# Inline film bundler for packs of toilet tissue

## Who needs it, and why
Paper plants pack toilet rolls by the ten. Shops want these packs in film-wrapped bundles. Today people stack and bag them by hand. The machine stands in line after the packer and runs all shifts.

## Goals
- Bundle of six packs, two side by side and three high, closed all round in film.
- At least 8 bundles a minute. Packs arrive singly, in bursts of up to two a second.
- Handle bundles up to 20 kg.
- Packs vary by a few millimetres with the tissue grade; adjusting for this needs no tools.
- One person changes the film reel. The hoist reaches the aisle on the right, not the inside of the machine.

## What it must fit
- Pack: 220 wide, 550 long, 110 mm high, 1.4 kg, soft.
- Infeed: belt top at 1,000 mm, lane 250 mm wide.
- Outfeed: belt top at 1,135 mm.
- Film: PE, 40 micron, 1,680 mm wide; reel 450 mm across on a 152 mm core, 218 kg.
- Power: 400 V three-phase, 40 A, cable from overhead, 18 kW at most.
- Air: 6 bar through a 12 mm hose.

## Limits
- Space: 20 m long, 5 m wide, 4 m high, everything included.
- Mass: 5.5 t at most.
- Warm hall with fine paper dust; electrical equipment closed against it.
- Safety distances to ISO 13857 and ISO 13855. Every stop cuts drives and heaters.

## Business
- 20 machines a year.
- Middle price class: cost matters, but a stopped line costs the buyer more.

# The design

## What the bundle asks for

A bundle measures 440 x 550 x 330 mm and weighs 6 x 1.4 = 8.4 kg; the drives are sized for 20 kg. Eight a minute leaves 7.5 s each. A burst brings three packs in 1.5 s, and that sizes the lane change.

The bundle's girth is 2 x (440 + 330) = 1,540 mm. The 1,680 mm film goes round once, with 140 mm for play and a lap. The outfeed is 135 mm above the infeed, so the stacking stroke can also make up the height.

## Choosing the route

| Task | Chosen | Alternative | Why it loses |
|---|---|---|---|
| Two lanes | Swinging conveyor | Cross pusher | Must push a soft pack 223 mm aside and return within 0.5 s |
| Stacking | Lift from below, with ledges | Gripper from above | Must clamp soft packs, and travel there and back for every layer |
| Wrapping | One film formed into a tube | Two films, above and below | Two reels and two long seams; the given film already goes round |
| Jaw drive | Servo rocker and links | Air cylinder | 1,920 N needs an 80 mm bore; with 318 mm of stroke it uses about 22 l of free air a cycle |

Packs run straight through: infeed, metering grips, diverter, flighted collator belt, stacker, film former, end sealer, discharge. The control cabinet stands in the left guard line, which keeps the width down.

## Dealing soft packs into lanes

Two upright belts grip each pack and release three to a lane. The diverter's nose is 2,950 mm from its pivot, so 2.2 degrees each way reaches lanes 223 mm apart. A track roller carries the nose.

The collator belt is 1,090 mm wide. At 0.2% stretch it pulls 2 x 1.2 x 1,090 = 2,616 N on each drum. A 100 x 4 tube bows about 0.5 mm under this; a 60 x 3 tube would bow 2.9 mm, and the belt's middle would go slack.

## Building upward

The lift is an aluminium comb that rises between narrow strip belts. When the next layer is just under the stack, two slotted ledges open; they close again beneath the raised stack. Fixed walls hold the packs meanwhile.

A ledge with its slide weighs about 7.2 kg. At 0.8 m/s that is 2.3 J, within the cylinder's 3.5 J cushion.

The pusher's motor stands still while an 80 x 80 x 8 aluminium beam travels 1,500 mm through two carriages. Beam, rail, rack and arm weigh about 48 kg. With 20 kg at 1.5 m/s the energy is 77 J, to which the motor's rotor adds roughly 10 J; each end buffer takes 90 J, provided the motor's torque is cut. That leaves 3 J on an estimate: the rotor's inertia must be confirmed, or the speed lowered.

## Turning flat film into a tube

The film passes under two wings, turns round their bars and closes inside the former. The tube is 454 mm wide inside, 353 mm high on the left and 363 mm on the right. That is at most 1,624 mm round, which leaves a lap of at least 56 mm. Hot air and two floating rollers seal the lap on a coated strip.

A steel dancer roller of about 14 kg hangs in a loop of film and sets an estimated 75 to 90 N of tension. Two 25 N m brakes can stop a full reel from 0.8 m/s in about 0.44 s (6.1 kg m² x 3.6 rad/s / 50 N m). That pays out 0.18 m; the dancer stores about 0.5 m.

The stacker sides are cut back 25 mm where the film turns beside them. Without this, film and plate would touch.

The reel lies in two safety chucks on a drawer that rolls out 3,030 mm to the hoist.

## Closing and cutting the ends

Flattened, the tube would be up to 1,624 / 2 = 812 mm wide, too much for a 600 mm seal bar. Two tuckers first fold the sides in. The lower bar stands on two 80 N/mm springs: it clamps with 640 N, then yields 8 mm to 1,920 N, and the knife comes out.

## What each drive has in hand

| Axis | Needs | Has |
|---|---|---|
| Diverter | About 200 kg m² x 1.9 rad/s² = 380 N m at the pivot | 530 N m peak |
| Lift | 40 kg x (9.8 + 10) = 790 N | 1,511 N rated |
| Pusher | 68 kg x 5 m/s² + 78 N friction = 420 N | 618 N rated |
| Jaws | 1,920 N | 225 N m / 0.113 m = 1,990 N rated |
| Film feed | 90 N | 68 N m / 0.05 m = 1,360 N |
| Discharge belt | 20 kg x 9.8 x 0.4 = 78 N | 11 N m / 0.032 m = 344 N |

Three sizes of servo gear motor serve all motor-driven axes. They are sealed to IP65; the two larger sizes have brakes. Lift and pusher run on size 25 rails with module 2 racks. Driven rollers sit directly in the gear motors' hollow shafts and in flange bearings.

## Making twenty a year

No dedicated tooling pays at this volume. Frames are sawn tube welded to laser-cut plate.

| Pieces | Material | Process |
|---|---|---|
| Side plates, brackets | Steel S235, mostly 12 mm | Laser |
| Frame and guard tubes | Steel S235 | Saw, weld |
| Belt beds, guides, ledges, wings | Stainless 304 | Laser, bend |
| Roller stubs | Steel S355 | Turn; grind after welding |
| Lift comb | Aluminium 6061-T6 | Laser |
| Crossheads, pusher beam | Aluminium 6061-T6 | Saw |
| Heated seal bar | Aluminium 6061-T6, PTFE coat | Mill |
| Film horns | Acetal | Rout |
| Knife | Stainless 420 | Laser, harden, grind |
| Guard panes | Polycarbonate | Rout |
| Guard panels | Steel DC01, 2 mm | Laser, bend |

Flat plate asks for profiles that need only drilling and tapping afterwards. The exceptions are the stacker frame's seats for the lift's rails, the pusher's carriages and both rack drives, which are milled after welding. Windows take about 79 kg out of each stacker side.

## Cables, assembly and service

Each motor has one hybrid cable. Cables run in troughs on the guard and trays under the infeed and collator. The upper jaw's heater leads hang in a loop that follows its travel.

The wrapper is set first. Stacker, collator and infeed follow from upstream, then guard, trays, cabinet and cables. Conveyors with a bed lift out as units. Belt take-ups have a screw on each side for tracking.

## Check against the brief

The changes asked for below are not yet in the model that follows and must be made before its release.

| Target | Verdict |
|---|---|
| Six packs, film all round | Met in layout; seals to be tested |
| 8 bundles a minute | To be tested. The pusher takes about 2.6 s out and back, leaving 1.6 s per layer |
| Bursts of two a second | To be tested; the diverter's motor is estimated at 68 N m rms, which is all of its rating, so a larger one is needed. The buyer must say how long a burst lasts: it brings 2 - 0.8 = 1.2 packs a second too many |
| 20 kg | Met by the drives above; bending of the ledges and their guide rods to be tested |
| Adjustment without tools | Missed in part: grips, collator lanes, deck guides and hold-down are set by hand; entry gate and former need tools; infeed guides, stack walls and backing strip are fixed. Clamping levers must replace the former's screws, and the stack walls, with the guides that lead into them, need slots and levers too. The backing strip lies 336 mm over the belt, which leaves 336 - 330 = 6 mm over three packs: it and the lap sealer must be set by hand along with the former. The infeed guides can stay, with 250 - 220 = 30 mm of play |
| Reel change | Met in layout; one-person handling to be tested |
| Infeed and outfeed | Met: 1,000 and 1,135 mm; 250 mm lane |
| Space | Met with doors and drawer shut: 17.3 x 4.4 x 3.5 m, overhead supply arm included. For a reel change the drawer takes 3 m of the aisle, which makes the machine over 7 m wide; the buyer must be asked whether the 5 m allow that |
| 5.5 t | About 4.8 t estimated; to be weighed |
| 40 A, 18 kW | To be tested; motor ratings add up to 18.75 kW and heaters to 1.55 kW, over the limit. They do not all peak together, but the load over a cycle must be worked out and the drives capped to fit |
| 6 bar air | Connection met; flow not yet sized |
| Dust | Motors met with IP65; valve terminals, heater box, air unit, switches and sensors must be ordered dust-tight; cabinet doors have a gasket all round, tightness to be tested. For the warm hall, the cabinet's heat must be set against its 600 W cooler |
| Safety distances | Gap under the guard is 175 mm at most, within the 180 mm that keeps a body out; but for a leg ISO 13857 then asks 1,100 mm, and the reel's brake discs turn nearer: moving parts in reach must be covered. Also missed at the infeed opening. It is 140 mm high, and 160 mm beside the entry gate, but ISO 13857 accepts a distance of 850 mm only up to 120 mm: the gate must span the whole opening and be fixed at 120 mm, which leaves 120 - 110 = 10 mm over a pack and needs no setting. The exit light curtain is 1,148 mm from the jaws and allows (1,148 - 128) / 1,600 = 0.64 s to stop, to be tested |
| Stops | Drives and heaters cut by two contactors; to be tested |
| All shifts | Not shown; the life of bearings, jaw springs and knife at 8 x 60 x 24 = 11,520 bundles a day must be worked out |
| Price class | Not costed |

Other trade-offs:
- The jaws have only 4% in hand at rated torque; friction will draw on the motor's peak, so its rms torque must be worked out.
- The reel brakes' bodies end 1 mm short of their discs as laid out. Deeper calipers must be chosen before the brakes can work.
- After an air dump the reel brakes lock and must be released by hand.
- Laser edges on panels and side plates still need breaking.
- The horn screws bear on acetal, which can creep: they need thread locker.

design.py (build123d, millimetres) builds the pieces and their assembly, and ends with product, the parts list, where each made piece names the folder of its shop programs. Its other words: bodies: what moves as one, the first standing still; joins: how the copies of a body hold; joints: a tree, each at 0 in the pose drawn; stops: copies that meet at the end of a range; loops: pins that close a linkage; couples: gears, screws, belts and cables; followers: pushed along until they touch; springs: their two ends; cables: drawn only; order: each copy with the way it comes from, and how far; show: about six seconds of the product at work; stands: false if it is held, hung or bolted down; mounted: what a wall, door or bench holds; yearly: how many are made in a year; spec: the ratings, loads, sizes and flows of such a product; drives: what moves each axis; tools: tool points with their payload. Part 1 of 7:

FILE: design.py
import math
from collections import defaultdict, namedtuple
from contextlib import contextmanager

from build123d import *


# Inline film bundler for tissue packs. Packs travel toward -y along x = 0.
X, Y, Z = Vector(1, 0, 0), Vector(0, 1, 0), Vector(0, 0, 1)
SIDES = {-1: "left", 1: "right"}
LOW, HIGH = (Align.CENTER, Align.CENTER, Align.MIN), (Align.CENTER, Align.CENTER, Align.MAX)

# Format and working heights
PACK_W, PACK_L, PACK_H, LAYERS = 220, 550, 110, 3
BELT_Z, DECK_Z, FRAME_Z, BASE_Z = 1000, 1140, 850, 100

# Stock: a section without h is round, one without wall is solid
Stock = namedtuple("Stock", "w h wall", defaults=(0, 0))
TUBE_25, TUBE_40, TUBE_50, TUBE_80 = Stock(25, 25, 2), Stock(40, 40, 2), Stock(50, 50, 3), Stock(80, 80, 3)
LIGHT_50, TUBE_80X60, TUBE_100X50, TUBE_120X50 = Stock(50, 50, 2), Stock(80, 60, 2), Stock(100, 50, 3), Stock(120, 50, 3)
ROLLER, DRUM = Stock(60, 0, 3), Stock(100, 0, 4)
ROLLER_R, DRUM_R = ROLLER.w / 2, DRUM.w / 2
PLATE, SHEET, PANEL = 12, 3, 2
LEAD_IN = 0.8

# Screws: ISO 4762 heads, ISO 273 holes
PITCH = {3: 0.5, 4: 0.7, 5: 0.8, 6: 1, 8: 1.25, 10: 1.5, 12: 1.75, 16: 2, 18: 1, 22: 1, 32: 1.5}
CLEARANCE = {3: 3.4, 4: 4.5, 5: 5.5, 6: 6.6, 8: 9, 10: 11, 12: 13.5}
HEAD = {3: 5.5, 4: 7, 5: 8.5, 6: 10, 8: 13, 10: 16, 12: 18}
TAPPING_D, TAPPING_PILOT, TAPPING_TIP, TAPPING_LENGTHS = 4.8, 3.8, 4, (13, 19, 32)  # ISO 7049, for steel of 2 and aluminium of 3
SCREW_LENGTHS = {3: (6,), 4: (20,), 5: (8, 12, 25), 6: (12, 20, 25, 35, 90), 8: (20, 25, 30, 55, 100), 10: (25, 40), 12: (25,)}  # kept in stock

# Right-angle servo gear motors with keyed hollow shafts
Servo = namedtuple("Servo", "name case bore pilot bolt_x bolt_y bolt neck motor motor_l ratio kw rated peak brake")
BELT_SERVO = Servo("Belt servo", 80, 20, 62, 52, 25, 8, 45, 76, 140, 5, 0.75, 11, 33, False)
AXIS_SERVO = Servo("Axis servo", 110, 25, 102, 70, 38, 8, 60, 100, 220, 15, 1.5, 68, 190, True)
JAW_SERVO = Servo("Jaw servo", 140, 35, 102, 88, 50, 10, 80, 130, 260, 25, 3, 225, 600, True)
SERVO_FLANGE, SERVO_EAR, SERVO_CAP, SERVO_PLUG, PILOT_PLAY = 12, 12, 35, 30, 0.4
KEYS = {20: (6, 6, 32, 3.5), 25: (8, 7, 50, 4), 35: (10, 8, 80, 5)}  # DIN 6885 A by shaft: width, height, length, depth in the shaft
KEY_START, WASHER_T, SHAFT_PLAY = 12, 4, 0.02

# UCFL205 flange unit, roller ends, link pins
UCFL_L, UCFL_W, UCFL_BOLTS, UCFL_FLANGE, UCFL_HUB = 130, 68, 99, 14, 27
UCFL_BORE, UCFL_RIM, UCFL_START, UCFL_TOP = 25, 33.7, 1.7, 35.8
ROLLER_GAP, PLUG_L, COLLAR_L, STUB_PLUG, STUB_PLAY = 10, 20, 4, 35, 0.2
CROWN, CROWN_L = 0.4, 120  # a belt roller tapers by this on its radius, over a quarter of its length at most
PIN_D, PIN_L, PIN_THREAD, PIN_THREAD_L, BUSH_D, LINK_T, LINK_W = 16, 16, 12, 18, 22, 15, 36

# Size 25 profile rail and module 2 rack
RAIL_W, RAIL_H, RAIL_SEAT, CARRIAGE_H, CARRIAGE_W, CARRIAGE_L, CARRIAGE_BOLTS = 23, 22, 13, 40, 48, 84, 35
RAIL_END, RAIL_PITCH, RAIL_HOLE = 30, 60, 7
RACK_W, RACK_PITCH_H, RACK_SEAT = 24, 22, 12

# End buffers of lift and pusher: a dog meets each that far beyond the working range
BUFFER_D, BUFFER_L, BUFFER_STUD, BUFFER_GAP, BUFFER_SEAT_L, BUFFER_SEAT_T = 50, 50, 12, 5, 125, 20
DOG, DOG_H, DOG_SCREWS, DOG_SINK_D, DOG_SINK = Stock(45, 45), 55, 22, 14, 10

# Guided air cylinders
Ram = namedtuple("Ram", "name bore stroke w h length rods rod plate newtons")
WALL_RAM = Ram("Wall cylinder", 50, 175, 148, 64, 240, 110, 20, 16, 990)
TUCK_RAM = Ram("Tucker cylinder", 25, 200, 92, 42, 250, 64, 12, 10, 245)
LAP_RAM = Ram("Lap cylinder", 25, 30, 92, 42, 80, 64, 12, 10, 245)
NIP_RAM = LAP_RAM  # the nip takes two of the same
RAM_GAP, RAM_CAP = 2, 15

# Feet, levers, sensors
FOOT_PAD, FOOT_PAD_T, FOOT_D, FOOT_H, FOOT_STUD = 70, 15, 80, 35, 100
LEVER_L, LEVER_STUD, SLOT_W = 63, 25, 9
EYE_D, EYE_L, EYE_NOSE, SENSOR_OUT, STUD_L = 18, 40, 11, 14, 20

# Belt conveyors: length between the rollers, width of the bed, width and thickness of the belt, the rollers' tube and radius, the bed's nut bar
NUT_BAR, WIDE_NUT_BAR = Stock(8, 25), Stock(8, 40)  # welded inside each flange of a bed
Conveyor = namedtuple("Conveyor", "name length width belt_w belt_t tube r bar", defaults=(ROLLER_R, NUT_BAR))
LANE = Conveyor("Lane", 3170, 250, 226, 2, "Lane roller")
GRIP = Conveyor("Grip", 500, 100, 76, 15, "Grip roller")
BED_Z, BED_H, BED_END, BED_SCREW = BELT_Z - LANE.belt_t, 56, 60, 34  # the screws lie that far under the bed's top
HEAD_SCREWS, TAIL_SCREWS, TAIL_L, NIP_GAP = (100, 140), (110, 150), 165, 4
TakeUp = namedtuple("TakeUp", "slack tight screw")  # an idler's travel from where its belt has its working stretch
TAKE_UP, GRIP_TAKE_UP, TENSION_LUG, TENSION_LUG_T = TakeUp(26, 12, 50), TakeUp(8, 6, 25), Stock(12, 25), 8
RIB_YS = (200, 655, 1110, 1565, 2020)  # under the collator's bed
LUG_W, LUG_T, SHORT_LUG, TALL_LUG, LUG_SCREWS = 70, 10, 88, 148, 36  # a lug's foot lies that far under the bed's top
GUIDE_FOOT, GUIDE_TOP, GUIDE_LIP, GUIDE_LEG = 25, 70, 25, 80
LANE_GUIDE_L, DIVERTER_GUIDE_L, GUIDE_END = 2170, 2720, 3000
INFEED_Y, METER_Y, DIVERTER_Y = 13300, 10050, 9900  # drive rollers
STATION_Y, STATION_W, STATION_D = 2400, 68, 55  # an emergency stop on each conveyor outside the guard
STAND_YS, STAND_X, HOOP_YS, HOOP_X, HOOP_H = (12800, 13800, 16000), 170, (14050, 14280), 300, 340

# Infeed frame
INNER_X, OUTER_X, FRAME_END_Y, STEP_Y, FRAME_START_Y = 500, 720, 11600, 8250, 6750
INNER_LEG_YS, OUTER_LEG_YS, INNER_CROSS_YS = (9800, 11575), (6900, STEP_Y), (9130, 9800, 10550, 11575)
BRACE_Z, TRACK_Y = 275, 7370
TAB_W, TAB_H, TAB_T, TAB_EYE, INNER_TAB_Y, BEAM_TAB_X = 50, 50, 8, 20, 9680, 380  # lifting tabs
STAY_Y, STAY_Z, STAY_REACH = 11000, 2045, 1662

# Metering bridge
BRIDGE_Y0, BRIDGE_Y1, BRIDGE_TOP_W, BRIDGE_Z = 9990, 10460, 250, 1490
GRIP_Y, GRIP_Z, GRIP_HANGERS, GRIP_SCREWS = 10750, 1106, (330, 430), (110, 380)
GRIP_AXIS = GRIP.belt_t + ROLLER_R
HANGER_L = BRIDGE_Z - GRIP_Z - GRIP.width / 2 - PLATE
SKI_BAR, SKI_Y, SKI_Z, SKI_T, GRIP_SQUEEZE = Stock(50, 25), 10060, 1360, 6, 2
QUEUE_YS, QUEUE_RUN, DIVERTED_RUN = (10290, 10845, 11400, 11955, 14750), 800, 2300

# Diverter
PIVOT_Y, SWING_POSE, SWING_RANGE = 9680, -2, 15
SADDLE_Z = BED_Z - SHORT_LUG - PLATE
SWING_ARM, SWING_CRANK, SWING_LINK, CRANK_X, CRANK_Y = 650, 220, 330, -330, 9250
YOKE_ARM, YOKE_HALF, WHEEL_ARM, WHEEL_D, WHEEL_W = 2060, 580, 2340, 40, 20
SWING_DECK_Z = FRAME_Z + PLATE

# Collator: the blue flighted belt and its lane guides
COLLATOR = Conveyor("Collator", 2220, 1470, 1090, 2, "Collator drum", DRUM_R, WIDE_NUT_BAR)  # the drums' diameter
COLLATOR_Y, BLUE_X, FLIGHT_H, FLIGHT_T, FLIGHT_PITCH, FIRST_FLIGHT = 4390, 140, 10, 8, 792, 385
COLLATOR_X, COLLATOR_Y0, COLLATOR_Y1 = 835, 4350, 6725
FLIGHT_SENSOR_X = -300  # under the belt's return run
COLLATOR_CROSS_YS, COLLATOR_LUG_YS = (4950, 5480, 6000, 6280, 6700), (4950, 6280)
GAUGE_YS, GAUGE_Z, GAUGE_W, GAUGE_POST = (4820, 6620), 1300, 80, Stock(40, 40)
GAUGE_X = COLLATOR_X + (TUBE_50.w + GAUGE_POST.w) / 2
FENCE_Y0, FENCE_Y1, FENCE_Z0, FENCE_Z1, WIDE_LIP = 4460, 6650, 1015, 1135, 80
FENCE_XS, WIDE_FENCE_XS = (-275, -1.5, 250, 580, 640, 695), (-700, -605, -500)
LANE_X, RIB_L = (PACK_W + SHEET) / 2, COLLATOR.width - 2 * (SHEET + NUT_BAR.w)
COLLATED = ((LANE_X, 5850), *[(s * LANE_X, y) for y in (5070, 4490) for s in SIDES])

# Stacker frame
STACKER_X, STACKER_Y0, STACKER_Y1, STACKER_Z, SILL_Z, SHOULDER_Z = 680, 2680, 4320, 1800, 1400, 1260
TOWER_Y0, TOWER_Y1, CHEEK_Y1 = 2880, 3510, 4200
FRONT_BEAM_YS, REAR_BEAM_YS = (3040, 3410), (3620, 4115)
STACKER_BASE_YS, LIFT_TIE_Z = (2780, 4260), 880
FILM_RELIEF, FILM_RELIEF_Z0, FILM_RELIEF_Z1 = 25, 700, 1060  # in the sides' front edges

# Layer transfer and lift
STRIP_Y, STRIP_L, STRIP_W, STRIP_PITCH, STRIPS = 3540, 740, 26, 44, 10  # strips on each side
STRIP_T, STRIP_XS, LIFT_OVER = 2, [k * STRIP_PITCH for k in range(-STRIPS, STRIPS + 1) if k], 8
LIFT_Y, STOP_Y, STACK_Y, STACK_RUN, LIFT_RANGE, LIFT_STEP = 3860, 3576, 2885, 2850, (-300, 250), DECK_Z - BELT_Z
FORK_XS, FORK_T, PRONG_W, PRONG_PITCH, STOP_T = (-154, -66, 66, 154), 10, 44, 190, 6
LIFT_PLATE_Y, LIFT_Z0, LIFT_Z1, LIFT_RAIL_X = 4170, 480, 660, 330
LIFT_RAIL_Z, LIFT_RAIL_L, LIFT_RACK_Z, LIFT_RACK_L, LIFT_PINION_R, LIFT_PINION_Z, LIFT_REACH = 190, 720, 340, 620, 45, 625, 32
LIFT_POST, LIFT_BUFFER_X, LIFT_BUFFER_Y = Stock(60, 20), -42, LIFT_PLATE_Y + PLATE + DOG_H - BUFFER_D / 2
LIFT_POST_Y, BASE_TOP = LIFT_PLATE_Y + PLATE + CARRIAGE_H, BASE_Z + TUBE_80.h

# Side walls and hold-down
WALL_X, WALL_TOP, WALL_LIP, WALL_L = PACK_W + 2, DECK_Z + LAYERS * PACK_H, 45, PACK_L - 2 * PLATE
LEDGE_W, LEDGE_H, LEDGE_BACK, LEDGE_GAP, WALL_RAM_Z = 165, 45, 10, 2, 1290  # the ledges and what drives them
WALL_HANGER, WALL_HANGER_Z, WALL_LUG_H, WALL_SCREWS = Stock(45, PLATE), 1200, 80, (25, 65)  # the screws lie that far under the cross beams
BEAM_UNDER = STACKER_Z - TUBE_100X50.h
LAYER_GUIDE_T, LAYER_GUIDE_H, LAYER_GUIDE_L, LAYER_FLARE, LAYER_FLARE_L = 5, 100, 520, 55, 200
LEDGE_DROP = DECK_Z - BELT_Z - PACK_H
JACK_X, JACK_Y, JACK_HEAD, JACK_LEAD, HOLD_RANGE = 905, 4400, 735, 4, (-165, 10)
JACK_Z, HOLD_Z, HOLD_ARM_Y, HOLD_ARM_W, HOLD_X0, HOLD_X1, SLIDER_H, SLIDER_NOSE = FRAME_Z + PLATE, 1491, 4150, 70, 50, 165, 60, 57
HOLD_ARM_T, HOLD_STRIP_T = 15, 6

# Slat deck: the cords slide on a plate between the slats, and stand 2 over them
CORD, STACK_EYE_Y, LAYER_EYE_Y, EYE_H = Stock(6, 8), 3030, STOP_Y + 60, 60
DECK_Y, DECK_L, SLAT, SLATS, SLAT_Y, SLAT_L, EDGE_SLAT, EDGE_SLAT_X = 2760, 730, Stock(35, 6), 11, 2890, 560, Stock(70, 6), 550
CARRIER, CARRIER_YS = Stock(25, 25), (2960, 3380)
DECK_GUIDE_Y0, DECK_GUIDE_Y1, GUIDE_ARM_YS, GUIDE_ARM_X, GUIDE_LEVER_XS = 2730, 3570, (2830, 3380), 915, (520, 760)

# Pusher
BEAM, BEAM_Y, BEAM_L, BEAM_TOP, PUSHER_STROKE = Stock(80, 80, 8), 3190, 3510, 1720, 1500  # its nose stays short of the lap cylinder
BEAM_RAIL_X, BEAM_RAIL_Y, BEAM_RAIL_L, BEAM_RACK_X, BEAM_RACK_Y, BEAM_RACK_L = 16, 3350, 3000, -26, 3600, 2000
BEAM_CARRIAGE_YS, PAD_L, PUSHER_PINION_R, PUSHER_PINION_Y, PUSHER_REACH = (3515, 4220), 110, 110, 3780, 48
PUSHER_Y, PUSHER_W, PUSHER_T, PUSHER_FOOT_L = 4140, 400, 6, 200
PUSHER_BUFFER_X, PUSHER_BUFFER_Z = 75, BEAM_TOP - BUFFER_D / 2  # the left buffer ends the push, the right one the return
PUSHER_BUFFER_YS = (FRONT_BEAM_YS[0] + TUBE_100X50.w / 2 + BUFFER_SEAT_T, REAR_BEAM_YS[1] - TUBE_100X50.w / 2 - BUFFER_SEAT_T)
LAYER_OUT, STACK_OUT = 4950, 4550  # how far each travels until it is out of the machine
PUSHED = LIFT_Y + PACK_L / 2 - PUSHER_Y + PUSHER_STROKE

# Film unwinder: places as (y, z). The film runs from the reel over roller 1, under the dancer, over roller 2, under roller 4, through the nip,
# beneath the drawer's rails to roller 5, up over roller 3, and from there under the wings to their turning bars.
UNWIND_X, UNWIND_Y0, UNWIND_Y1 = 1540, 1290, 2720
FILM_IDLERS, FEED = ((2360, 940), (2650, 1005), (1480, 800), (2580, 230), (1480, 170)), (2440, 230)
NIP_D, NIP_L, NIP_CROWN, NIP_SQUEEZE, NIP_SPARE, NIP_X, NIP_BLOCK, NIP_BLOCK_H, NIP_DROP = 110, 1000, 0.4, 0.2, 3, 1503, Stock(20, 60), 80, 60
REEL, REEL_D, REEL_CORE, FILM_W, REEL_WINDOW, REEL_DISC_D, REEL_DISC_X = (1990, 600), 450, 152, 1680, 540, 240, 1602
REEL_END, REEL_SQUARE, REEL_EYE_R = 1427, 30, 150
CHUCK_D, CHUCK_BOLTS, CHUCK_HUB, CHUCK_POCKET, CHUCK_L, CHUCK_LIP, CHUCK_RING, CHUCK_SLIDE = 70, 90, 45, 88, 118, 3, 32, 35
DANCER, DANCER_ARM, DANCER_RANGE, DANCER_STOP, DANCER_SENSOR = (2390, 800), 225, (-60, 25), 130, (2450, 900)
UNWIND_BASE_Y, WING_TUBE_YS, WING_BEARER_X, WING_ARM_X, WING_TAB_T = 1380, (1560, 2000), 770, 500, 6

# The reel's drawer, which rolls out through the right door
DRAWER_Y, DRAWER_Z, DRAWER_X1, DRAWER_LUG_W, FLOOR_WHEEL_D, DOCK = 180, 360, 1610, 50, 100, (90, 295)
DRAWER_TOP, DRAWER_SIDE, DRAWER_RAIL_TOP, DRAWER_RUN = DRAWER_Z + TUBE_40.h / 2, DRAWER_Y + TUBE_40.w / 2, DRAWER_Z - 5, 2 * UNWIND_X - DRAWER_LUG_W
DRAWER_RAIL_Y = DRAWER_SIDE + PLATE + 0.5 + TUBE_80X60.h / 2

# Former, wings and lap sealer: a forming shoulder. The film comes upstream under the wings and turns round their bars. Its middle goes up round the
# belt's tail and rides on the belt; its flanks rise over the wings' edges and turn inward round the raked edges of the sides and round the horns.
# So the tube runs inside sides, tops and horns, which stand on legs behind the flanks, and outside tongue, cheeks and backing strip.
FORMER = Conveyor("Former", 1835, 400, 376, 6, "Former roller")
DISCHARGE = Conveyor("Discharge", 1000, 526, 496, 2, "Exit roller")
FORMER_BELT_Y, DISCHARGE_Y, EXIT_BED_Z = 640, -595, DECK_Z - 1 - FORMER.belt_t
FORMER_Z = TONGUE_Z = DECK_Z - 3  # the belt stands 2 over both
TONGUE_Y, TONGUE_BAR, CHEEK_SCREWS = FORMER_BELT_Y + FORMER.length + 34, Stock(20, 40), (25, 55)
CHEEK_Y0 = 2260  # the cheeks' lips end before the film's flanks
WING_Z = EXIT_BED_Z - SHORT_LUG
WING_X0, WING_X1, WING_TIP_Y, WING_CORNER_Y, WING_FOLD_Y, WING_END_Y, WING_SLOPE, WING_TIP_W = 290, 1300, 2510, 1560, 1500, 1320, 20, 12
WING_SCREW = (1125, 1535)
WING_EDGE = Vector(WING_X1 - WING_X0 - WING_TIP_W, WING_CORNER_Y - WING_TIP_Y).normalized()
TURN_D, TURN_R, TURN_DROP, TURN_SLOPE, TURN_START, TURN_L = 16, 40, 16, 10.5, 12, 1295  # the turning bars lie in the plane of the rising film
TURN_CORNER = Vector(WING_X0 + WING_TIP_W, WING_TIP_Y) + WING_EDGE * TURN_START + WING_EDGE.cross(Z) * SHEET / 2
TURN_RUN = Vector(WING_EDGE.X, WING_EDGE.Y / math.cos(math.radians(TURN_SLOPE))) * TURN_L
FORMER_Y0, FORMER_Y1, FORMER_X, FLOOR_X, FORMER_SIDE_H, FORMER_RAKE, FORMER_TOP_Y1 = 1260, 2400, WALL_X + 5, 194, 300, 150, 2220
FORMER_TOP_Z, FORMER_LIP, FORMER_SCREW_YS, FORMER_SCREW_Z = {-1: 1497, 1: 1507}, {-1: 75, 1: 50}, (1360, 1720, 2080), 1400
HORN_T, FORMER_T, FORMER_BLOCK, FORMER_LEG_T, HORN_SCREWS, SINK_D = 8, 5, Stock(30, 50, 2), 8, ((205, -90), (205, -290)), 9
FORMER_OUT = FORMER_X + FORMER_T + SHEET
FORMER_LEG_X = FORMER_OUT + FORMER_BLOCK.w + FORMER_LEG_T
HORN = {-1: [(-225, 0), (-170, -40), (40, -275), (30, -295), (-60, -245), (-150, -240), (-165, -320), (-225, -320)],
        1: [(225, 0), (225, -340), (182, -340), (182, -215), (150, -215), (-340, -558), (-355, -540), (-20, -245)]}
BACKING, BACKING_Z, BACKING_Y0, BACKING_Y1, BACKING_CLAMP_L, BACKING_T = Stock(150, 15), 1490, 1490, 2420, 180, 8
LAP_BAR, LAP_BAR_Y1, LAP_HANGER_T, LAP_Y, SHOE, SHOE_YS = Stock(25, 60), 2400, 20, 1598, Stock(110, 20), (1555, 1735)
LAP_ROLLER_YS, LAP_ARM, LAP_ARM_T, LAP_AXLE_D, SEAM_D, SEAM_W = (1530, 1760), 55, 5, 25, 41, 20
LAP_STOP, LAP_STOP_D = 22, 13  # a screw head in a wider hole limits each arm's swing
HEATER, NOZZLE_D, NOZZLE_GAP = (-63, 1660), 8, 4
SHOE_Z = BACKING_Z + 15
SHOE_TOP, LAP_AXLE_RISE = SHOE_Z + SHOE.h / 2, BACKING_Z + SEAM_D / 2 - SHOE_Z
LAP_RAM_Z = SHOE_TOP + LAP_RAM.plate + RAM_GAP + LAP_RAM.stroke
LAP_BAR_Z = LAP_RAM_Z + LAP_RAM.length / 2

# End sealer
SEALER_X, SEALER_Y0, SEALER_Y1, SEALER_Z, SEALER_TUBE_YS = 785, 250, 1285, 1850, (-150, 150, 1100)
JAW_Y, ROCKER_Z, ROCKER_R, ROCKER_X, ROCKER_OPEN, ROCKER_SHUT, JAW_LINKS = 526, 430, 200, 704, -30, 75, {"lower": 568, "upper": 1175}
ROCKER_END = ROCKER_X + 8
COLUMN_X, COLUMN_D, COLUMN_Z0, COLUMN_Z1, COLUMN_BAR, BUSH_SEAT, BUSH_BOLTS = 600, 30, 180, 1800, Stock(80, 20), 30, 58
CROSSHEAD, SEAL_BAR, SEAL_L, SEAL_SCREWS, BARRIER_T = Stock(40, 80), Stock(60, 50), 600, (-180, 0, 180), 6
GROOVE_W, GROOVE_DEPTH, LAND_W, LAND_H, HEATER_D, HEATER_L, HEATER_OFFSET = 6, 12, 9, 3, 10, 100, -14
COUNTER_L, COUNTER_PIN_X, RELIEF_W, SEAL_PAD = 720, 335, 16, Stock(25, 4)
JAW_SPRING, JAW_SPRING_FITTED = Stock(32, 0, 7.5), 40
KNIFE_L, KNIFE_T, KNIFE_ANGLE, KNIFE_SUNK, KNIFE_SCREWS, KNIFE_RAIL = SEAL_L - 20, 3, 30, 3, (-240, -80, 80, 240), Stock(15, 30)
KNIFE_H = JAW_SPRING_FITTED + SEAL_BAR.h + SEAL_PAD.h - KNIFE_SUNK
TUBE_GRIP_Y, TUBE_GRIP_Z, TUCKER_X, TUCKER_Y, TUCKER_Z, TUCKER_L, TUCKER_W = 1180, 1305, 335, 600, 1315, 103, 48

# Guard: posts along the sides and across the ends, with under 180 to the floor (ISO 13857)
GUARD_X, GUARD_Z0, GUARD_Z1, POST, POST_LEG_H, SOLE_T = 1775, 170, 1960, Stock(50, 50, 2), 330, 8
POST_YS = (-320, 670, 1660, 2650, 3640, 4530, 5420, 6310, 7200, 7890, 8780, 9770, 10760, 11750)
END_POST_XS, ENTRY_POST_X, END_STEP = (680, 1570), 240, 270
BAYS = {990: "Wide", 890: "Medium", 690: "Narrow", 440: "Short"}  # by the posts' pitch
GUARD_TOP, GUARD_SILL_Z, MID_RAIL_Z, FACE = GUARD_Z1 + POST.h, 195, 1100, POST.w / 2
PANE_T, PANE_GAP, PANE_SCREW, PANE_SCREW_ZS, PANEL_OUT, PANEL_H, PANEL_SCREW = 5, 3, 15, (400, 1100, 1800), 125, 1780, 600  # gap and screws from a post's middle
GATE_W, GATE_Z0, GATE_SCREW_ZS, GATE_SLOT = 226, 1140, (1220, 1800), 50
KICK_Z, KICK_NOTCH_X, KICK_NOTCH_Z, AIR_INLET = 360, 158, 920, (550, 300)
CORNER_X, CORNER_Y, ENTRY_Z, EXIT_HALF, EXIT_Z0, EXIT_Z1 = 135, 430, 1160, 280, 1020, 1530
EXIT_DRIVE_X, EXIT_DRIVE_Z, EXIT_STOP_X, CURTAIN, CURTAIN_X, CURTAIN_L, CURTAIN_PLUG, MUTING_YS = 420, 1190, 570, Stock(35, 50), 450, 560, 45, (-400, -230)
TIE_YS, TIE_SEAT, TIE_SCREW_X = (4365, 7405), 170, 1630

# Guard doors
DOOR_W, DOOR_Z0, DOOR_H, DOOR_GAP, DOOR_SWING, HANDLE_Z, HANDLE_L, SWITCH_Z = 930, 175, 1775, 5, 90, 1500, 94, 1850
HINGE_R, HINGE_H, HINGE_LEAF, HINGE_OUT, HINGE_INSET = 8, 50, 20, 9, 250
DOOR_YS = {-1: (2650, 3640), 1: (2650, 3640, 9770)}  # the upstream post of each door
SCREEN_Z, SCREEN_W, SCREEN_H, STOP_Z = 1520, 300, 220, 1250

# Cable troughs on top of the guard
TROUGH_W, TROUGH_H, TROUGH_X, TROUGH_Y0, TROUGH_SCREW, END_TROUGH_OUT, LID_LIP = 150, 78, 1740, -535, 230, 28, 15
TIE_L = 2 * TROUGH_X - TROUGH_W - 14
TROUGHS = {"Long": 2500, "Medium": 1815, "Short": 730}
DROP, DROP_YS, DROP_X, DROP_Z0, DROP_Z1, DROP_R = Stock(40, 80, 2), (2450, 1330), 1690, 1000, 2200, 120
DROP_PAD_T, GROMMET_D, GROMMET_X, EXIT_GROMMET_Y = 10, 32, TROUGH_X - 35, -200
DROP_AT = DROP.w / 2 + DROP_PAD_T - UNWIND_X

# Control cabinet
CABINET_X, CABINET_Y, CABINET_W, CABINET_D, CABINET_Z, SKIN, SKIN_PITCH, SKIN_EARTH_Z = -1680, 5430, 1600, 600, 2100, 2, 290, 520
PLINTH, MULLION, REBATE, MAST_BEARER = Stock(50, 100, 3), Stock(80, 25, 2), TUBE_25, Stock(110, 12)
STIFFENER, GASKET_T, GASKET_FITTED, LOCK_SQUARE, MOUNTING_T, INLET_PAD_T = Stock(15, 15, 1.5), 8, 5.5, 8, 6, 8
CABINET_DOOR_D, LOCK_WASHER_T = SKIN + STIFFENER.h + GASKET_FITTED, 1.6
CABINET_H = CABINET_Z - SKIN - PLINTH.h
CABINET_DOOR_W, CABINET_DOOR_H = CABINET_W / 2 - TUBE_40.w - 1.5 * DOOR_GAP, CABINET_H - 2 * (TUBE_40.h + DOOR_GAP)
SEAL_X, SEAL_Z = CABINET_DOOR_W / 2 - 2 * SKIN, CABINET_DOOR_H / 2 - SKIN
LOCK_X, LOCK_Z, LOCK_REACH, COOLER, COOLER_X, COOLER_Z = 65, 850, CABINET_DOOR_D + MULLION.h + 0.3, (440, 950, 125), 310, 1500
ROOF_TROUGH_X, ROOF_TROUGH_Y, ENTRY_X, ENTRY_Y, ENTRY_PITCH, ENTRIES, ENTRY_HOLES, ENTRY_HOLE_PITCH = -1690, 4420, -1525, 4880, 110, 10, 4, 20
BEACON, BEACON_POLE, LENS_D, LENS_H = (-1530, 6140), 380, 70, 65
MAST, MAST_AT, MAST_H, MAST_REACH, MAST_R, MAST_FOOT_T, GLAND_AT = Stock(60, 60, 3), (-1850, 6080), 1290, 640, 180, 8, (-1800, 6160)
RISER_Y, RISER_Z0, RISER_Z1, FLOOR_DUCT_X0, FLOOR_DUCT_X1, FLOOR_DUCT_Y, FLOOR_DUCT_W, HAT_BRIM = 5550, 130, 1750, -1290, -880, 5275, 760, 25
BOARD_W, BOARD_H, BOARD_T, BOARD_AT, STANDOFF_H = 160, 100, 1.6, (480, 1250), 10
BOARD_INPUT_X, BOARD_OUTPUT_XS, BOARD_TERMINAL_Y, TERMINAL_PITCH, FUSE_Y, FUSE_PINS = -62, range(-40, 61, 20), -30, 5.08, 15, 22.5
BOARD_SCREWS = [(s * x, y) for s in SIDES for x, y in ((75, 45), (75, -45), (30, -20))]
Device = namedtuple("Device", "w h d")
DEVICES = {"Servo drive": Device(50, 380, 270), "Supply module": Device(100, 380, 270), "Terminal rail": Device(420, 90, 120), "Motion controller": Device(320, 130, 120),
           "Safety controller": Device(90, 100, 115), "Power supply": Device(110, 125, 150), "Circuit breaker": Device(180, 160, 90), "Line contactor": Device(55, 115, 130),
           "Heater relay": Device(45, 100, 110), "Valve terminal": Device(190, 110, 70), "Heater box": Device(120, 120, 80), "Air unit": Device(90, 220, 80)}
DEVICE_TAB, DEVICE_PLUG, PORT_PITCH = 15, 10, 16

# Cables and hoses; their runs, and the ties that hold them to the frames
Lead = namedtuple("Lead", "d finish")
MOTOR_LEAD, BELT_LEAD, BUS_LEAD, SIGNAL_LEAD = Lead(12, "#e8622c plastic"), Lead(11, "#4caf50 plastic"), Lead(8, "grey plastic"), Lead(5, "black rubber")
MAINS_LEAD, PANEL_LEAD, HEATER_LEAD, HOSE = Lead(22, "#e8622c plastic"), Lead(14, "black rubber"), Lead(6, "grey plastic"), Lead(6, "#2f6fc0 plastic")
WALL_HOSE, FEED_HOSE, EARTH_LEAD = Lead(8, HOSE.finish), Lead(12, HOSE.finish), Lead(6, "#a8c42c plastic")
BEND_DIAMETERS, LANE_PITCH = 3.5, 14
TRAY_X, TRAY_Z, TRAY_YS, SHORT_TRAY_Y = -60, BRACE_Z + TUBE_50.h / 2, (5700, 8200, 10700), 4670


# Sketches and features that several pieces share
def section(stock):
    """The cross-section of a bar or tube."""
    with BuildSketch() as sketch:
        if not stock.h:
            Circle(stock.w / 2)
            if stock.wall:
                Circle(stock.w / 2 - stock.wall, mode=Mode.SUBTRACT)
        elif 0 < stock.wall < 6:
            RectangleRounded(stock.w, stock.h, 2 * stock.wall)
            RectangleRounded(stock.w - 2 * stock.wall, stock.h - 2 * stock.wall, stock.wall, mode=Mode.SUBTRACT)
        else:
            Rectangle(stock.w, stock.h)
            if stock.wall:
                Rectangle(stock.w - 2 * stock.wall, stock.h - 2 * stock.wall, mode=Mode.SUBTRACT)
    return sketch.sketch


def corners(x0, y0, x1, y1):
    return [(x0, y0), (x1, y0), (x1, y1), (x0, y1)]


def centred(w, h):
    return corners(-w / 2, -h / 2, w / 2, h / 2)


def both_halves(points):
    """An outline that is symmetric about x = 0, from its right half."""
    return [*points, *[(-x, y) for x, y in reversed(points) if x]]


def anticlockwise(points):
    area = sum(a[0] * b[1] - a[1] * b[0] for a, b in zip(points, [*points[1:], points[0]]))
    return list(points) if area > 0 else list(reversed(points))


def outline(points, radius=0, windows=(), slots=(), slot_w=SLOT_W, on=Plane.XY):
    """A plate's outline with rounded corners; windows from corner to corner, slots from centre to centre."""
    with BuildSketch(on) as sketch:
        Polygon(*anticlockwise(points), align=None)
        if radius:
            fillet(sketch.vertices(), radius)
        for x0, y0, x1, y1 in windows:
            with Locations(((x0 + x1) / 2, (y0 + y1) / 2)):
                RectangleRounded(abs(x1 - x0), abs(y1 - y0), min(30, abs(x1 - x0) / 4, abs(y1 - y0) / 4), mode=Mode.SUBTRACT)
        for x0, y0, x1, y1 in slots:
            with Locations(((x0 + x1) / 2, (y0 + y1) / 2)):
                SlotCenterToCenter(math.hypot(x1 - x0, y1 - y0), slot_w, math.degrees(math.atan2(y1 - y0, x1 - x0)), mode=Mode.SUBTRACT)
    return sketch.sketch


def folded(points, t, on=Plane.XY):
    """The section of a folded sheet: the metal lies left of the line, and the inside radius is one thickness."""
    line = [Vector(*p) for p in points]
    ways = [(b - a).normalized() for a, b in zip(line, line[1:])]
    left = [Z.cross(w) for w in (ways[0], *ways, ways[-1])]
    back = [p + (a + b) * (t / (1 + a.dot(b))) for p, a, b in zip(line, left, left[1:])]
    with BuildSketch(on) as sketch:
        Polygon(*[(p.X, p.Y) for p in line + back[::-1]], align=None)
        for k in range(1, len(line) - 1):
            outer, inner = (line[k], back[k]) if ways[k - 1].cross(ways[k]).Z > 0 else (back[k], line[k])
            fillet(sketch.vertices().sort_by_distance(inner)[0], t)
            fillet(sketch.vertices().sort_by_distance(outer)[0], 2 * t)
    return sketch.sketch


def stepped(start, *steps, bore=0, lead=0):
    """Half the section of a round piece along z; each step is a diameter and the z at which it ends."""
    points, z = [], start
    for d, end in steps:
        points += [(d / 2, z), (d / 2, end)]
        z = end
    if lead:
        (r0, z0), (r1, z1) = points[0], points[-1]
        points = [(r0 - lead, z0), (r0, z0 + lead), *points[1:-1], (r1, z1 - lead), (r1 - lead, z1)]
    return outline([(bore / 2, start), *points, (bore / 2, z)], on=Plane.XZ)


def wrap(r0, r1, length, drop=0):
    """The outline round two circles: one at the origin, one at (length, drop)."""
    far = Vector(length, drop)
    way, lean = far.normalized(), math.degrees(math.acos((r0 - r1) / far.length))
    up, down = way.rotate(Axis.Z, lean), way.rotate(Axis.Z, -lean)
    with BuildSketch() as sketch:
        with BuildLine():
            ThreePointArc(up * r0, way * -r0, down * r0)
            Line(down * r0, far + down * r1)
            ThreePointArc(far + down * r1, far + way * r1, far + up * r1)
            Line(far + up * r1, up * r0)
        make_face()
    return sketch.sketch


def belt_loop(length, t, r=ROLLER_R):
    """The side view of a belt round its drive roller and its idler."""
    return wrap(r + t, r + t, length) - wrap(r, r, length)


def holes(piece):
    """The piece's hole pattern: bores, clearance holes and tapped holes, each in line with what is fastened there."""
    for size in sorted({hole[2:] for hole in HOLES[piece]}):
        d, depth, pitch = size
        with Locations(*[Plane(hole.at, z_dir=hole.way).location for hole in HOLES[piece] if hole[2:] == size]):
            Cylinder(d / 2, depth, align=LOW, mode=Mode.SUBTRACT)
            if pitch:
                Cylinder((d - pitch) / 2, depth + 2 * pitch, align=LOW, mode=Mode.SUBTRACT)


def keyway(bore, shoulder):
    """The DIN 6885 keyway of a journal that starts at that shoulder."""
    w, _, length, depth = KEYS[bore]
    with BuildSketch(Plane((bore / 2 - depth, 0, shoulder + KEY_START + length / 2), x_dir=Z, z_dir=X)) as slot:
        SlotOverall(length, w)
    extrude(slot.sketch, depth, mode=Mode.SUBTRACT)


def journal(servo, shoulder):
    """The step of a shaft that lies in a gear motor's hollow shaft, 1 short so that the end screw draws it tight."""
    return servo.bore - SHAFT_PLAY, shoulder + SERVO_FLANGE + servo.case - 1


def drive_stub(name, tube, servo, gap=ROLLER_GAP):
    """Both journals of a roller are ground in line after welding."""
    shoulder = gap + PLATE
    with BuildPart() as piece:
        revolve(stepped(-STUB_PLUG, (tube.w - 2 * tube.wall - STUB_PLAY, 0), (tube.w, COLLAR_L), (servo.bore + 7, shoulder), journal(servo, shoulder), lead=LEAD_IN), Axis.Z)
        keyway(servo.bore, shoulder)
        holes(name)
    return piece.part


def bearing_stub(tube, extra=2, gap=ROLLER_GAP):
    face = gap + PLATE
    with BuildPart() as piece:
        revolve(stepped(-STUB_PLUG, (tube.w - 2 * tube.wall - STUB_PLAY, 0), (tube.w, COLLAR_L), (32, face + UCFL_START), (UCFL_BORE - SHAFT_PLAY, face + UCFL_TOP + extra), lead=LEAD_IN), Axis.Z)
    return piece.part


def link_bar(length):
    """A flat link with a reamed seat for a bush at each end."""
    with BuildPart() as piece:
        extrude(wrap(LINK_W / 2, LINK_W / 2, length), LINK_T)
        with Locations((0, 0), (length, 0)):
            Hole(BUSH_D / 2)
    return piece.part


def socket(across, top, depth):
    with BuildSketch(Plane.XY.offset(top)) as hexagon:
        RegularPolygon(across / 2, 6, major_radius=False)
    extrude(hexagon.sketch, -depth, mode=Mode.SUBTRACT)


def cap_screw(d, length):
    with BuildPart() as piece:
        revolve(stepped(-length, (d, 0), (HEAD[d], d)), Axis.Z)
        socket(round(0.8 * d), d, d / 2)
    return piece.part


def hex_screw(length):
    with BuildPart() as piece:
        with BuildSketch():
            RegularPolygon(5, 6, major_radius=False)
        extrude(amount=4)
        Cylinder(3, length, align=HIGH)
    return piece.part


def shoulder_screw(length):
    with BuildPart() as piece:
        revolve(stepped(-PIN_THREAD_L, (PIN_THREAD, 0), (PIN_D - 0.06, length), (24, length + 11), lead=LEAD_IN), Axis.Z)
        socket(8, length + 11, 6)
    return piece.part


def tapping_screw(length):
    r = TAPPING_D / 2
    with BuildPart() as piece:
        revolve(outline([(0, -length), (0.5, -length), (r, TAPPING_TIP - length), (r, 0), (4.55, 0), (4.55, 2.3), (3, 4), (0, 4)], on=Plane.XZ), Axis.Z)
        socket(3.5, 4, 2)
    return piece.part


def parallel_key(bore):
    w, h, length, _ = KEYS[bore]
    with BuildPart() as piece:
        with BuildSketch():
            SlotOverall(length, w)
        extrude(amount=h)
    return piece.part


def motor_axis(servo):
    """The motor lies along +y; the output runs along z, from the flange's face at z = 0."""
    return Plane((0, 0, SERVO_FLANGE + servo.case / 2), x_dir=X, z_dir=Y)


def rotor_section(servo, play=0):
    """Input pinion, shaft, magnet drum, brake hub and encoder disc."""
    front = servo.case / 2 + servo.neck
    back, grow = front + servo.motor_l, 2 * play
    return motor_axis(servo) * stepped(servo.bore / 2 + 11 - play, (20 + grow, front - 15 + play), (14 + grow, front + 15 - play), (servo.motor / 2 + grow, back - 45 + play), (14 + grow, back - 28 - play),
                                       (servo.motor - 30 + grow, back - 20 + play), (10 + grow, back + 12 - play), (40 + grow, back + 15 + play))


def output_section(servo, play=0, bore=0):
    """Hollow shaft with its crown wheel."""
    middle, sleeve = SERVO_FLANGE + servo.case / 2, servo.bore + 20 + 2 * play
    return stepped(0, (sleeve, middle - 22 - play), (servo.case - 10 + 2 * play, middle - 10.02 + 6 * play), (sleeve, SERVO_FLANGE + servo.case), bore=bore)


def gear_case(servo):
    axis = motor_axis(servo)
    with BuildPart() as piece:
        extrude(outline(centred(2 * (servo.bolt_x + SERVO_EAR), servo.case), 8), SERVO_FLANGE)
        extrude(outline(centred(servo.case, servo.case), 8), SERVO_FLANGE + servo.case - 1)
        revolve(stepped(-4, (servo.pilot, 0), bore=servo.bore + 24), Axis.Z)
        extrude(axis * section(Stock(servo.motor - 6)), servo.case / 2 + servo.neck)
        revolve(output_section(servo, 0.05), Axis.Z, mode=Mode.SUBTRACT)
        revolve(rotor_section(servo, 0.05), Axis(axis.origin, Y), mode=Mode.SUBTRACT)
        holes(f"{servo.name} gearbox")
    return piece.part


def gear_output(servo):
    w, h, _, depth = KEYS[servo.bore]
    with BuildPart() as piece:
        revolve(output_section(servo, bore=servo.bore), Axis.Z)
        extrude(outline(corners(0, -w / 2, servo.bore / 2 + h - depth + 0.3, w / 2)), SERVO_FLANGE + servo.case, mode=Mode.SUBTRACT)
    return piece.part


def plug_point(servo):
    """The mouth of the motor's M23 hybrid socket."""
    return Vector(0, servo.case / 2 + servo.neck + servo.motor_l - 25, SERVO_FLANGE + (servo.case + servo.motor) / 2 + SERVO_PLUG)


def motor_stator(servo):
    axis, half = motor_axis(servo), servo.motor / 2
    front = axis.offset(servo.case / 2 + servo.neck)
    with BuildPart() as piece:
        extrude(outline(centred(servo.motor, servo.motor), 6, on=front), 12)
        extrude(outline(both_halves([(half - 12, -half), (half, 12 - half), (half, half - 12), (half - 12, half)]), on=front), servo.motor_l)
        extrude(front * section(Stock(servo.motor - 10)), servo.motor_l + SERVO_CAP)
        with Locations(plug_point(servo)):
            Cylinder(13, SERVO_PLUG, align=HIGH)
        revolve(rotor_section(servo, 0.05), Axis(axis.origin, Y), mode=Mode.SUBTRACT)
    return piece.part


def motor_rotor(servo):
    with BuildPart() as piece:
        revolve(rotor_section(servo), Axis(motor_axis(servo).origin, Y))
    return piece.part


def rail_section(play=0):
    w, waist = RAIL_W / 2 + play, RAIL_W / 2 - 3 + play
    return outline(both_halves([(w, -play), (w, 10), (waist, 13), (waist, 15), (w, 18), (w, RAIL_H + play)]), on=Plane.YZ)


def counterbores(name, seat):
    with Locations(*[(hole.at[0], 0, seat) for hole in HOLES[name]]):
        Cylinder(5.5, RAIL_H, align=LOW, mode=Mode.SUBTRACT)


def profile_rail(name, length):
    with BuildPart() as piece:
        extrude(rail_section(), length)
        counterbores(name, RAIL_SEAT)
        with Locations(*[hole.at for hole in HOLES[name]]):
            Hole(RAIL_HOLE / 2)
    return piece.part


def carriage(name):
    with BuildPart() as piece:
        with Locations((0, 0, 5.5)):
            Box(58, CARRIAGE_W, CARRIAGE_H - 5.5, align=LOW)
            Box(CARRIAGE_L, CARRIAGE_W - 2, CARRIAGE_H - 7.5, align=LOW)
        extrude(rail_section(0.05), CARRIAGE_L, both=True, mode=Mode.SUBTRACT)
        holes(name)
    return piece.part


def rack(name, length):
    """A rack, drawn up to its pitch line."""
    with BuildPart() as piece:
        extrude(outline(corners(0, -RACK_W / 2, length, RACK_W / 2)), RACK_PITCH_H)
        counterbores(name, RACK_SEAT)
        holes(name)
    return piece.part


def pinion(name, r, reach):
    """A pinion on its keyed shaft, drawn at its pitch circle; its middle lies that far before the gear motor's flange."""
    with BuildPart() as piece:
        revolve(stepped(-reach - RACK_W / 2, (2 * r - 0.4, RACK_W / 2 - reach), (35, 0), journal(AXIS_SERVO, 0), lead=LEAD_IN), Axis.Z)
        keyway(AXIS_SERVO.bore, 0)
        holes(name)
    return piece.part


def ram_body(ram):
    """A guided cylinder's body: its front face is z = 0, and it is screwed down by its -y face."""
    with BuildPart() as piece:
        extrude(outline(centred(ram.w, ram.h), 3), -ram.length)
        with Locations((0, 0, -RAM_CAP)):
            Cylinder(ram.bore / 2, ram.length - 2 * RAM_CAP, align=HIGH, mode=Mode.SUBTRACT)
        Cylinder(ram.rod / 2 + 0.05, RAM_CAP, align=HIGH, mode=Mode.SUBTRACT)
        with GridLocations(ram.rods, 1, 2, 1):
            Hole(ram.rod / 2 + 0.05)
        with Locations(*[Plane((0, ram.h / 2, z), z_dir=Y).location for z in (-RAM_CAP, RAM_CAP - ram.length)]):
            Cylinder(7, 12, align=LOW)  # push-in flow controls
        holes(f"{ram.name} body")
    return piece.part


def ram_slide(ram):
    """Tool plate, guide rods, piston rod and piston, drawn in."""
    with BuildPart() as piece:
        extrude(outline(centred(ram.w - 2, ram.h - 4), 3, on=Plane.XY.offset(RAM_GAP)), ram.plate)
        revolve(stepped(RAM_CAP - ram.length, (ram.bore - 0.1, -RAM_CAP - ram.stroke), (ram.rod, RAM_GAP)), Axis.Z)
        with Locations((-ram.rods / 2, 0, RAM_GAP), (ram.rods / 2, 0, RAM_GAP)):
            Cylinder(ram.rod / 2, ram.length, align=HIGH)
        holes(f"{ram.name} slide")
    return piece.part


def bed_length(kind):
    """A bed ends short of the idler's take-up."""
    return kind.length - 2 * BED_END - (kind.r - ROLLER_R)


def bed(kind):
    """A slider bed: a folded channel along z, its top at y = 0."""
    half = kind.width / 2
    with BuildPart() as piece:
        extrude(folded([(half, -BED_H), (half, 0), (-half, 0), (-half, -BED_H)], SHEET), bed_length(kind))
        holes(f"{kind.name} bed")
    return piece.part


def nut_bar(kind):
    with BuildPart() as piece:
        extrude(section(kind.bar), bed_length(kind))
        holes(f"{kind.name} nut bar")
    return piece.part


def roller_tube(width, tube=ROLLER):
    with BuildPart() as piece:
        extrude(section(tube), width - 2 * ROLLER_GAP)
    return piece.part


def crowned_tube(width):
    """Its tapered ends keep a flat belt in the middle."""
    length, bore = width - 2 * ROLLER_GAP, ROLLER_R - ROLLER.wall
    taper = min(length // 4, CROWN_L)
    with BuildPart() as piece:
        revolve(outline([(bore, 0), (ROLLER_R - CROWN, 0), (ROLLER_R, taper), (ROLLER_R, length - taper), (ROLLER_R - CROWN, length), (bore, length)], on=Plane.XZ), Axis.Z)
    return piece.part


def bearing_cup(tube):
    with BuildPart() as piece:
        revolve(stepped(ROLLER_GAP - 2, (tube.w - 1, ROLLER_GAP), (tube.w - 2 * tube.wall + 0.08, ROLLER_GAP + PLUG_L), lead=LEAD_IN), Axis.Z)
        revolve(stepped(0, (20.1, 13.95), (32.1, 26.05), (20.1, ROLLER_GAP + PLUG_L)), Axis.Z, mode=Mode.SUBTRACT)
    return piece.part


def bearing_spindle(name):
    with BuildPart() as piece:
        revolve(stepped(0, (20, 14), (32, 26), (20, ROLLER_GAP + PLUG_L)), Axis.Z)
        holes(name)
    return piece.part


def wheel_stud():
    with BuildPart() as piece:
        revolve(stepped(-PLATE, (12, 0), (28, 2), (18, WHEEL_W + 2), (28, WHEEL_W + 5)), Axis.Z)
        socket(6, WHEEL_W + 5, 5)
    return piece.part


def wheel_ring(d):
    with BuildPart() as piece:
        revolve(stepped(2.05, (d, WHEEL_W + 1.95), bore=18.06, lead=LEAD_IN), Axis.Z)
    return piece.part

def flat_belt(kind):
    with BuildPart() as piece:
        extrude(belt_loop(kind.length, kind.belt_t), kind.belt_w / 2, both=True)
    return piece.part


def side_guide(name, length):
    """A guide with a lip, on three legs, centred along z."""
    with BuildPart() as piece:
        extrude(folded([(GUIDE_LIP, GUIDE_TOP), (0, GUIDE_TOP), (0, 6 - BED_H)], SHEET), length / 2, both=True)
        for side in SIDES:
            extrude(outline(corners(-2 * BED_H, side * GUIDE_LEG / 2, GUIDE_FOOT, side * (length / 2 - GUIDE_LEG)), 10, on=Plane.YZ), SHEET, mode=Mode.SUBTRACT)
        holes(name)
    return piece.part


def fence(lip):
    with BuildPart() as piece:
        extrude(folded([(-SHEET, 0), (-SHEET, FENCE_Z1 - FENCE_Z0 - SHEET), (-lip, FENCE_Z1 - FENCE_Z0 - SHEET)][::-1], SHEET), FENCE_Y1 - FENCE_Y0)
    return piece.part


def stacker_side(name):
    """Its front edge is set back where the film turns over roller 2 and runs down toward roller 4."""
    length, front, back = STACKER_Y1 - STACKER_Y0, TOWER_Y0 - STACKER_Y0, TOWER_Y1 - STACKER_Y0
    edge = [(0, BASE_Z), (length, BASE_Z), (length, SHOULDER_Z), (back + 60, SHOULDER_Z), (back, SHOULDER_Z + 160), (back, STACKER_Z + 10), (front, STACKER_Z + 10), (front, SILL_Z), (0, SILL_Z)]
    edge += [(0, FILM_RELIEF_Z1), (FILM_RELIEF, FILM_RELIEF_Z1 - FILM_RELIEF), (FILM_RELIEF, FILM_RELIEF_Z0 + FILM_RELIEF), (0, FILM_RELIEF_Z0)]
    windows = [(160, 260, 760, 980), (980, 260, length - 130, 760), (front + 80, SILL_Z, back - 60, STACKER_Z - 110)]
    with BuildPart() as piece:
        extrude(outline(edge, 8, windows), PLATE)
        holes(name)
    return piece.part


def jack_spindle(play=0):
    return stepped(10 - play, (30 + 2 * play, 20 + play), (20 + 2 * play, JACK_HEAD - 25 - play), (36 + 2 * play, JACK_HEAD - 12.02 + 6 * play))


def jack_sleeve(play=0, bore=0):
    return Plane((0, 0, JACK_HEAD), x_dir=Y, z_dir=X) * stepped(-50, (24 + 2 * play, 18.5 - play), (36 + 2 * play, 28 + play), (24 + 2 * play, 50), bore=bore)


def unwinder_side(side):
    """The reel's drawer passes through the notch; on the left a bar across it carries the reel eye."""
    (y, z), half, end = REEL, REEL_WINDOW / 2, UNWIND_Y1 - UNWIND_Y0
    floor = z - half if side > 0 else z + REEL_EYE_R + 22
    edge = [(0, BASE_Z), (end - 80, BASE_Z), (end - 80, 570), (end - 235, 570), (end - 235, 625), (end - 140, 760), (end - 140, 925), (end - 30, 960), (end - 30, WING_Z + 10)]
    edge += [(y + s * half - UNWIND_Y0, level) for s, level in ((1, WING_Z + 10), (1, floor), (-1, floor), (-1, WING_Z + 10))] + [(0, WING_Z + 10)]
    windows = [(70, 260, 330, 720)] + [(y - half - UNWIND_Y0, z - half, y + half - UNWIND_Y0, z + REEL_EYE_R - 22)] * (side < 0)
    with BuildPart() as piece:
        extrude(outline(edge, 15, windows), PLATE)
        holes(f"{SIDES[side].title()} unwinder side")
    return piece.part


def chuck_section(play=0):
    """The chuck's shaft end, its two ball rows, and its head with a lip at each end of the ring's travel."""
    shaft, row, lip = 35 + 2 * play, 55 + 2 * play, CHUCK_D + 2 * CHUCK_LIP
    return stepped(UNWIND_X + PLATE - REEL_DISC_X - 34, (UCFL_BORE - SHAFT_PLAY, -PLATE - UCFL_FLANGE - 1), (shaft, -18 - play), (row, -10 + play), (shaft, 30 - play), (row, 38 + play), (shaft, CHUCK_HUB),
                   (lip, CHUCK_HUB + CHUCK_LIP), (CHUCK_D, CHUCK_L - CHUCK_LIP), (lip, CHUCK_L))


def wing(side):
    """A forming wing: the film turns over its slanting edge, which is rounded and polished like all that it passes."""
    span, run = WING_X1 - WING_X0, WING_TIP_Y - WING_FOLD_Y
    skirt = WING_FOLD_Y - WING_END_Y
    with BuildPart() as piece:
        extrude(folded([(-skirt, -skirt * math.tan(math.radians(WING_SLOPE))), (0, 0), (run, 0)], SHEET, Plane.YZ), span)
        extrude(outline([(WING_TIP_W, run), (span, WING_CORNER_Y - WING_FOLD_Y), (span, run)]), SHEET, mode=Mode.SUBTRACT)
        if side < 0:
            mirror(about=Plane.YZ, mode=Mode.REPLACE)
        holes(f"{SIDES[side].title()} wing")
    return piece.part


def former_angle(name, side, points, length, slots=(), t=SHEET, rake=0):
    """One of the former's folded sheets, along y; slots in its upright leg set the height."""
    with BuildPart() as piece:
        extrude(folded(points, t, Plane.XZ), length, dir=Y)
        for y, z0, z1 in slots:
            extrude(outline(corners(y - 2.75, z0, y + 2.75, z1), 2.5, on=Plane.YZ), 2 * WALL_X, mode=Mode.SUBTRACT)
        if rake:
            extrude(outline([(length, 2 * t), (length, FORMER_SIDE_H), (length - rake, FORMER_SIDE_H)], on=Plane.YZ), 2 * WALL_X, mode=Mode.SUBTRACT)
        if side < 0:
            mirror(about=Plane.YZ, mode=Mode.REPLACE)
        holes(f"{SIDES[side].title()} {name}")
    return piece.part


def former_side(side):
    z = FORMER_SCREW_Z - FORMER_Z
    slots = [(y - FORMER_Y0, z - 160, z + 15) for y in FORMER_SCREW_YS]
    return former_angle("former side", side, [(FLOOR_X, -SHEET), (FORMER_OUT, -SHEET), (FORMER_OUT, FORMER_SIDE_H)], FORMER_Y1 - FORMER_Y0, slots, rake=FORMER_RAKE)


def former_top(side):
    x = FORMER_X + FORMER_T
    return former_angle("former top", side, [(x, -130), (x, 0), (x - FORMER_LIP[side], 0)], FORMER_TOP_Y1 - FORMER_Y0, t=FORMER_T)


def entry_cheek(side):
    x, top = WALL_X + SHEET, WALL_TOP - DECK_Z + 7
    return former_angle("entry cheek", side, [(x, 10), (x, top), (x + WALL_LIP, top)], DECK_GUIDE_Y0 - 2 - CHEEK_Y0)


def horn(side):
    """A folding horn, which lays one edge of the film over the top of the stack."""
    with BuildPart() as piece:
        extrude(outline(HORN[side], 8), HORN_T)
        with Locations(*[(side * x, y, HORN_T) for x, y in HORN_SCREWS]):
            CounterSinkHole(CLEARANCE[4] / 2, SINK_D / 2, counter_sink_angle=90)
    return piece.part


def sealer_side(name):
    """The open slot lets the rocker in."""
    nose = SEALER_TUBE_YS[0] - 50
    edge = [(SEALER_Y0, BASE_Z), (SEALER_Y1, BASE_Z), (SEALER_Y1, SEALER_Z), (SEALER_Y0 + 100, SEALER_Z), (SEALER_Y0 + 100, WING_Z + 10), (nose, WING_Z + 10), (nose, WING_Z - 80), (SEALER_Y0, 820),
            (SEALER_Y0, ROCKER_Z + 23), (JAW_Y + 25, ROCKER_Z + 23), (JAW_Y + 25, ROCKER_Z - 23), (SEALER_Y0, ROCKER_Z - 23)]
    with BuildPart() as piece:
        extrude(outline(edge, 10, [(640, 260, SEALER_Y1 - 100, 800), (720, 1130, SEALER_Y1 - 100, 1630)]), PLATE)
        holes(name)
    return piece.part


def knife_blank():
    with BuildPart() as piece:
        extrude(outline(corners(-KNIFE_L / 2, 0, KNIFE_L / 2, KNIFE_H)), KNIFE_T)
        holes("Knife")
    return piece.part


def bay_bar(stock, pitch):
    with BuildPart() as piece:
        extrude(section(stock), (pitch - POST.w) / 2, both=True)
    return piece.part


def bay_pane(pitch):
    """A pane, its height along x."""
    with BuildPart() as piece:
        extrude(outline(centred(GUARD_TOP - GUARD_SILL_Z + 10, pitch - 2 * PANE_GAP), 5), PANE_T)
        holes(f"{BAYS[pitch]} pane")
    return piece.part


def bay_panel(pitch):
    half = (pitch - POST.w) / 2
    with BuildPart() as piece:
        extrude(folded([(half, -20), (half, PANEL_OUT), (-half, PANEL_OUT), (-half, -20)], PANEL), PANEL_H / 2, both=True)
    return piece.part


def panel_cap(pitch):
    half = (pitch - POST.w) / 2
    with BuildPart() as piece:
        extrude(outline(corners(-half, -20, half, PANEL_OUT), 3), PANEL)
    return piece.part


def corner_plan():
    """From the side wall's last post round to the end wall's first."""
    x = END_POST_XS[1] + FACE - GUARD_X
    return [(-20, FACE), (CORNER_X, FACE), (CORNER_X, CORNER_Y), (x, CORNER_Y), (x, END_STEP - 20)]


def channel(name, w, h, length, t=SHEET):
    """A folded channel, open toward +y and centred along z."""
    with BuildPart() as piece:
        extrude(folded([(-w / 2, h), (-w / 2, 0), (w / 2, 0), (w / 2, h)], t), length / 2 - 0.5, both=True)
        holes(name)
    return piece.part


def trough(size):
    return channel(f"{size} trough", TROUGH_W, TROUGH_H, TROUGHS[size])


def trough_lid(size):
    return channel(f"{size} lid", TROUGH_W + 4 * SHEET, LID_LIP, TROUGHS[size])


def hinge_half(side):
    """A knuckle with its leaf: the frame's half lies under z = 0, the door's half over it."""
    with BuildPart() as piece:
        extrude(section(Stock(2 * HINGE_R)), side * HINGE_H)
        extrude(outline(corners(0, -HINGE_OUT, side * HINGE_LEAF, 3 - HINGE_OUT)), side * HINGE_H)
    return piece.part


def device(name):
    """A unit on a back plate with two tabs: vents in front, and a row of plugs under them."""
    w, h, d = DEVICES[name]
    with BuildPart() as piece:
        extrude(outline(centred(w, h + 2 * DEVICE_TAB), 3), SHEET)
        extrude(outline(centred(w, h), 3), d)
        extrude(outline(centred(w - 8, 20)), d + DEVICE_PLUG)
        with Locations(*[(0, y, d) for y in range(20, h // 2 - 8, max(10, h // 12))]):
            Box(w - 16, 4, 4, mode=Mode.SUBTRACT)
        holes(name)
    return piece.part


def hat(name, w, h, length):
    half = w / 2
    with BuildPart() as piece:
        extrude(folded([(-half - HAT_BRIM, 0), (-half, 0), (-half, h), (half, h), (half, 0), (half + HAT_BRIM, 0)], SKIN), length)
        holes(name)
    return piece.part


def lens():
    with BuildPart() as piece:
        revolve(stepped(0, (LENS_D, LENS_H), lead=2), Axis.Z)
    return piece.part


def entry_ys():
    return [ENTRY_Y + k * ENTRY_PITCH + (n - (ENTRY_HOLES - 1) / 2) * ENTRY_HOLE_PITCH for k in range(ENTRIES) for n in range(ENTRY_HOLES)]


# The pieces
def make_belt_servo_gearbox():
    return gear_case(BELT_SERVO)


def make_belt_servo_output():
    return gear_output(BELT_SERVO)


def make_belt_servo_stator():
    return motor_stator(BELT_SERVO)


def make_belt_servo_rotor():
    return motor_rotor(BELT_SERVO)


def make_axis_servo_gearbox():
    return gear_case(AXIS_SERVO)


def make_axis_servo_output():
    return gear_output(AXIS_SERVO)


def make_axis_servo_stator():
    return motor_stator(AXIS_SERVO)


def make_axis_servo_rotor():
    return motor_rotor(AXIS_SERVO)


def make_jaw_servo_gearbox():
    return gear_case(JAW_SERVO)


def make_jaw_servo_output():
    return gear_output(JAW_SERVO)


def make_jaw_servo_stator():
    return motor_stator(JAW_SERVO)


def make_jaw_servo_rotor():
    return motor_rotor(JAW_SERVO)


def make_key_6():
    return parallel_key(BELT_SERVO.bore)


def make_key_8():
    return parallel_key(AXIS_SERVO.bore)


def make_key_10():
    return parallel_key(JAW_SERVO.bore)


def make_end_washer():
    # Draws a shaft into a hollow shaft
    with BuildPart() as piece:
        extrude(section(Stock(38)), WASHER_T)
        holes("End washer")
    return piece.part


def make_large_end_washer():
    with BuildPart() as piece:
        extrude(section(Stock(52)), WASHER_T)
        holes("Large end washer")
    return piece.part


def make_roller_drive_stub():
    return drive_stub("Roller drive stub", ROLLER, BELT_SERVO)


def make_roller_bearing_stub():
    return bearing_stub(ROLLER)
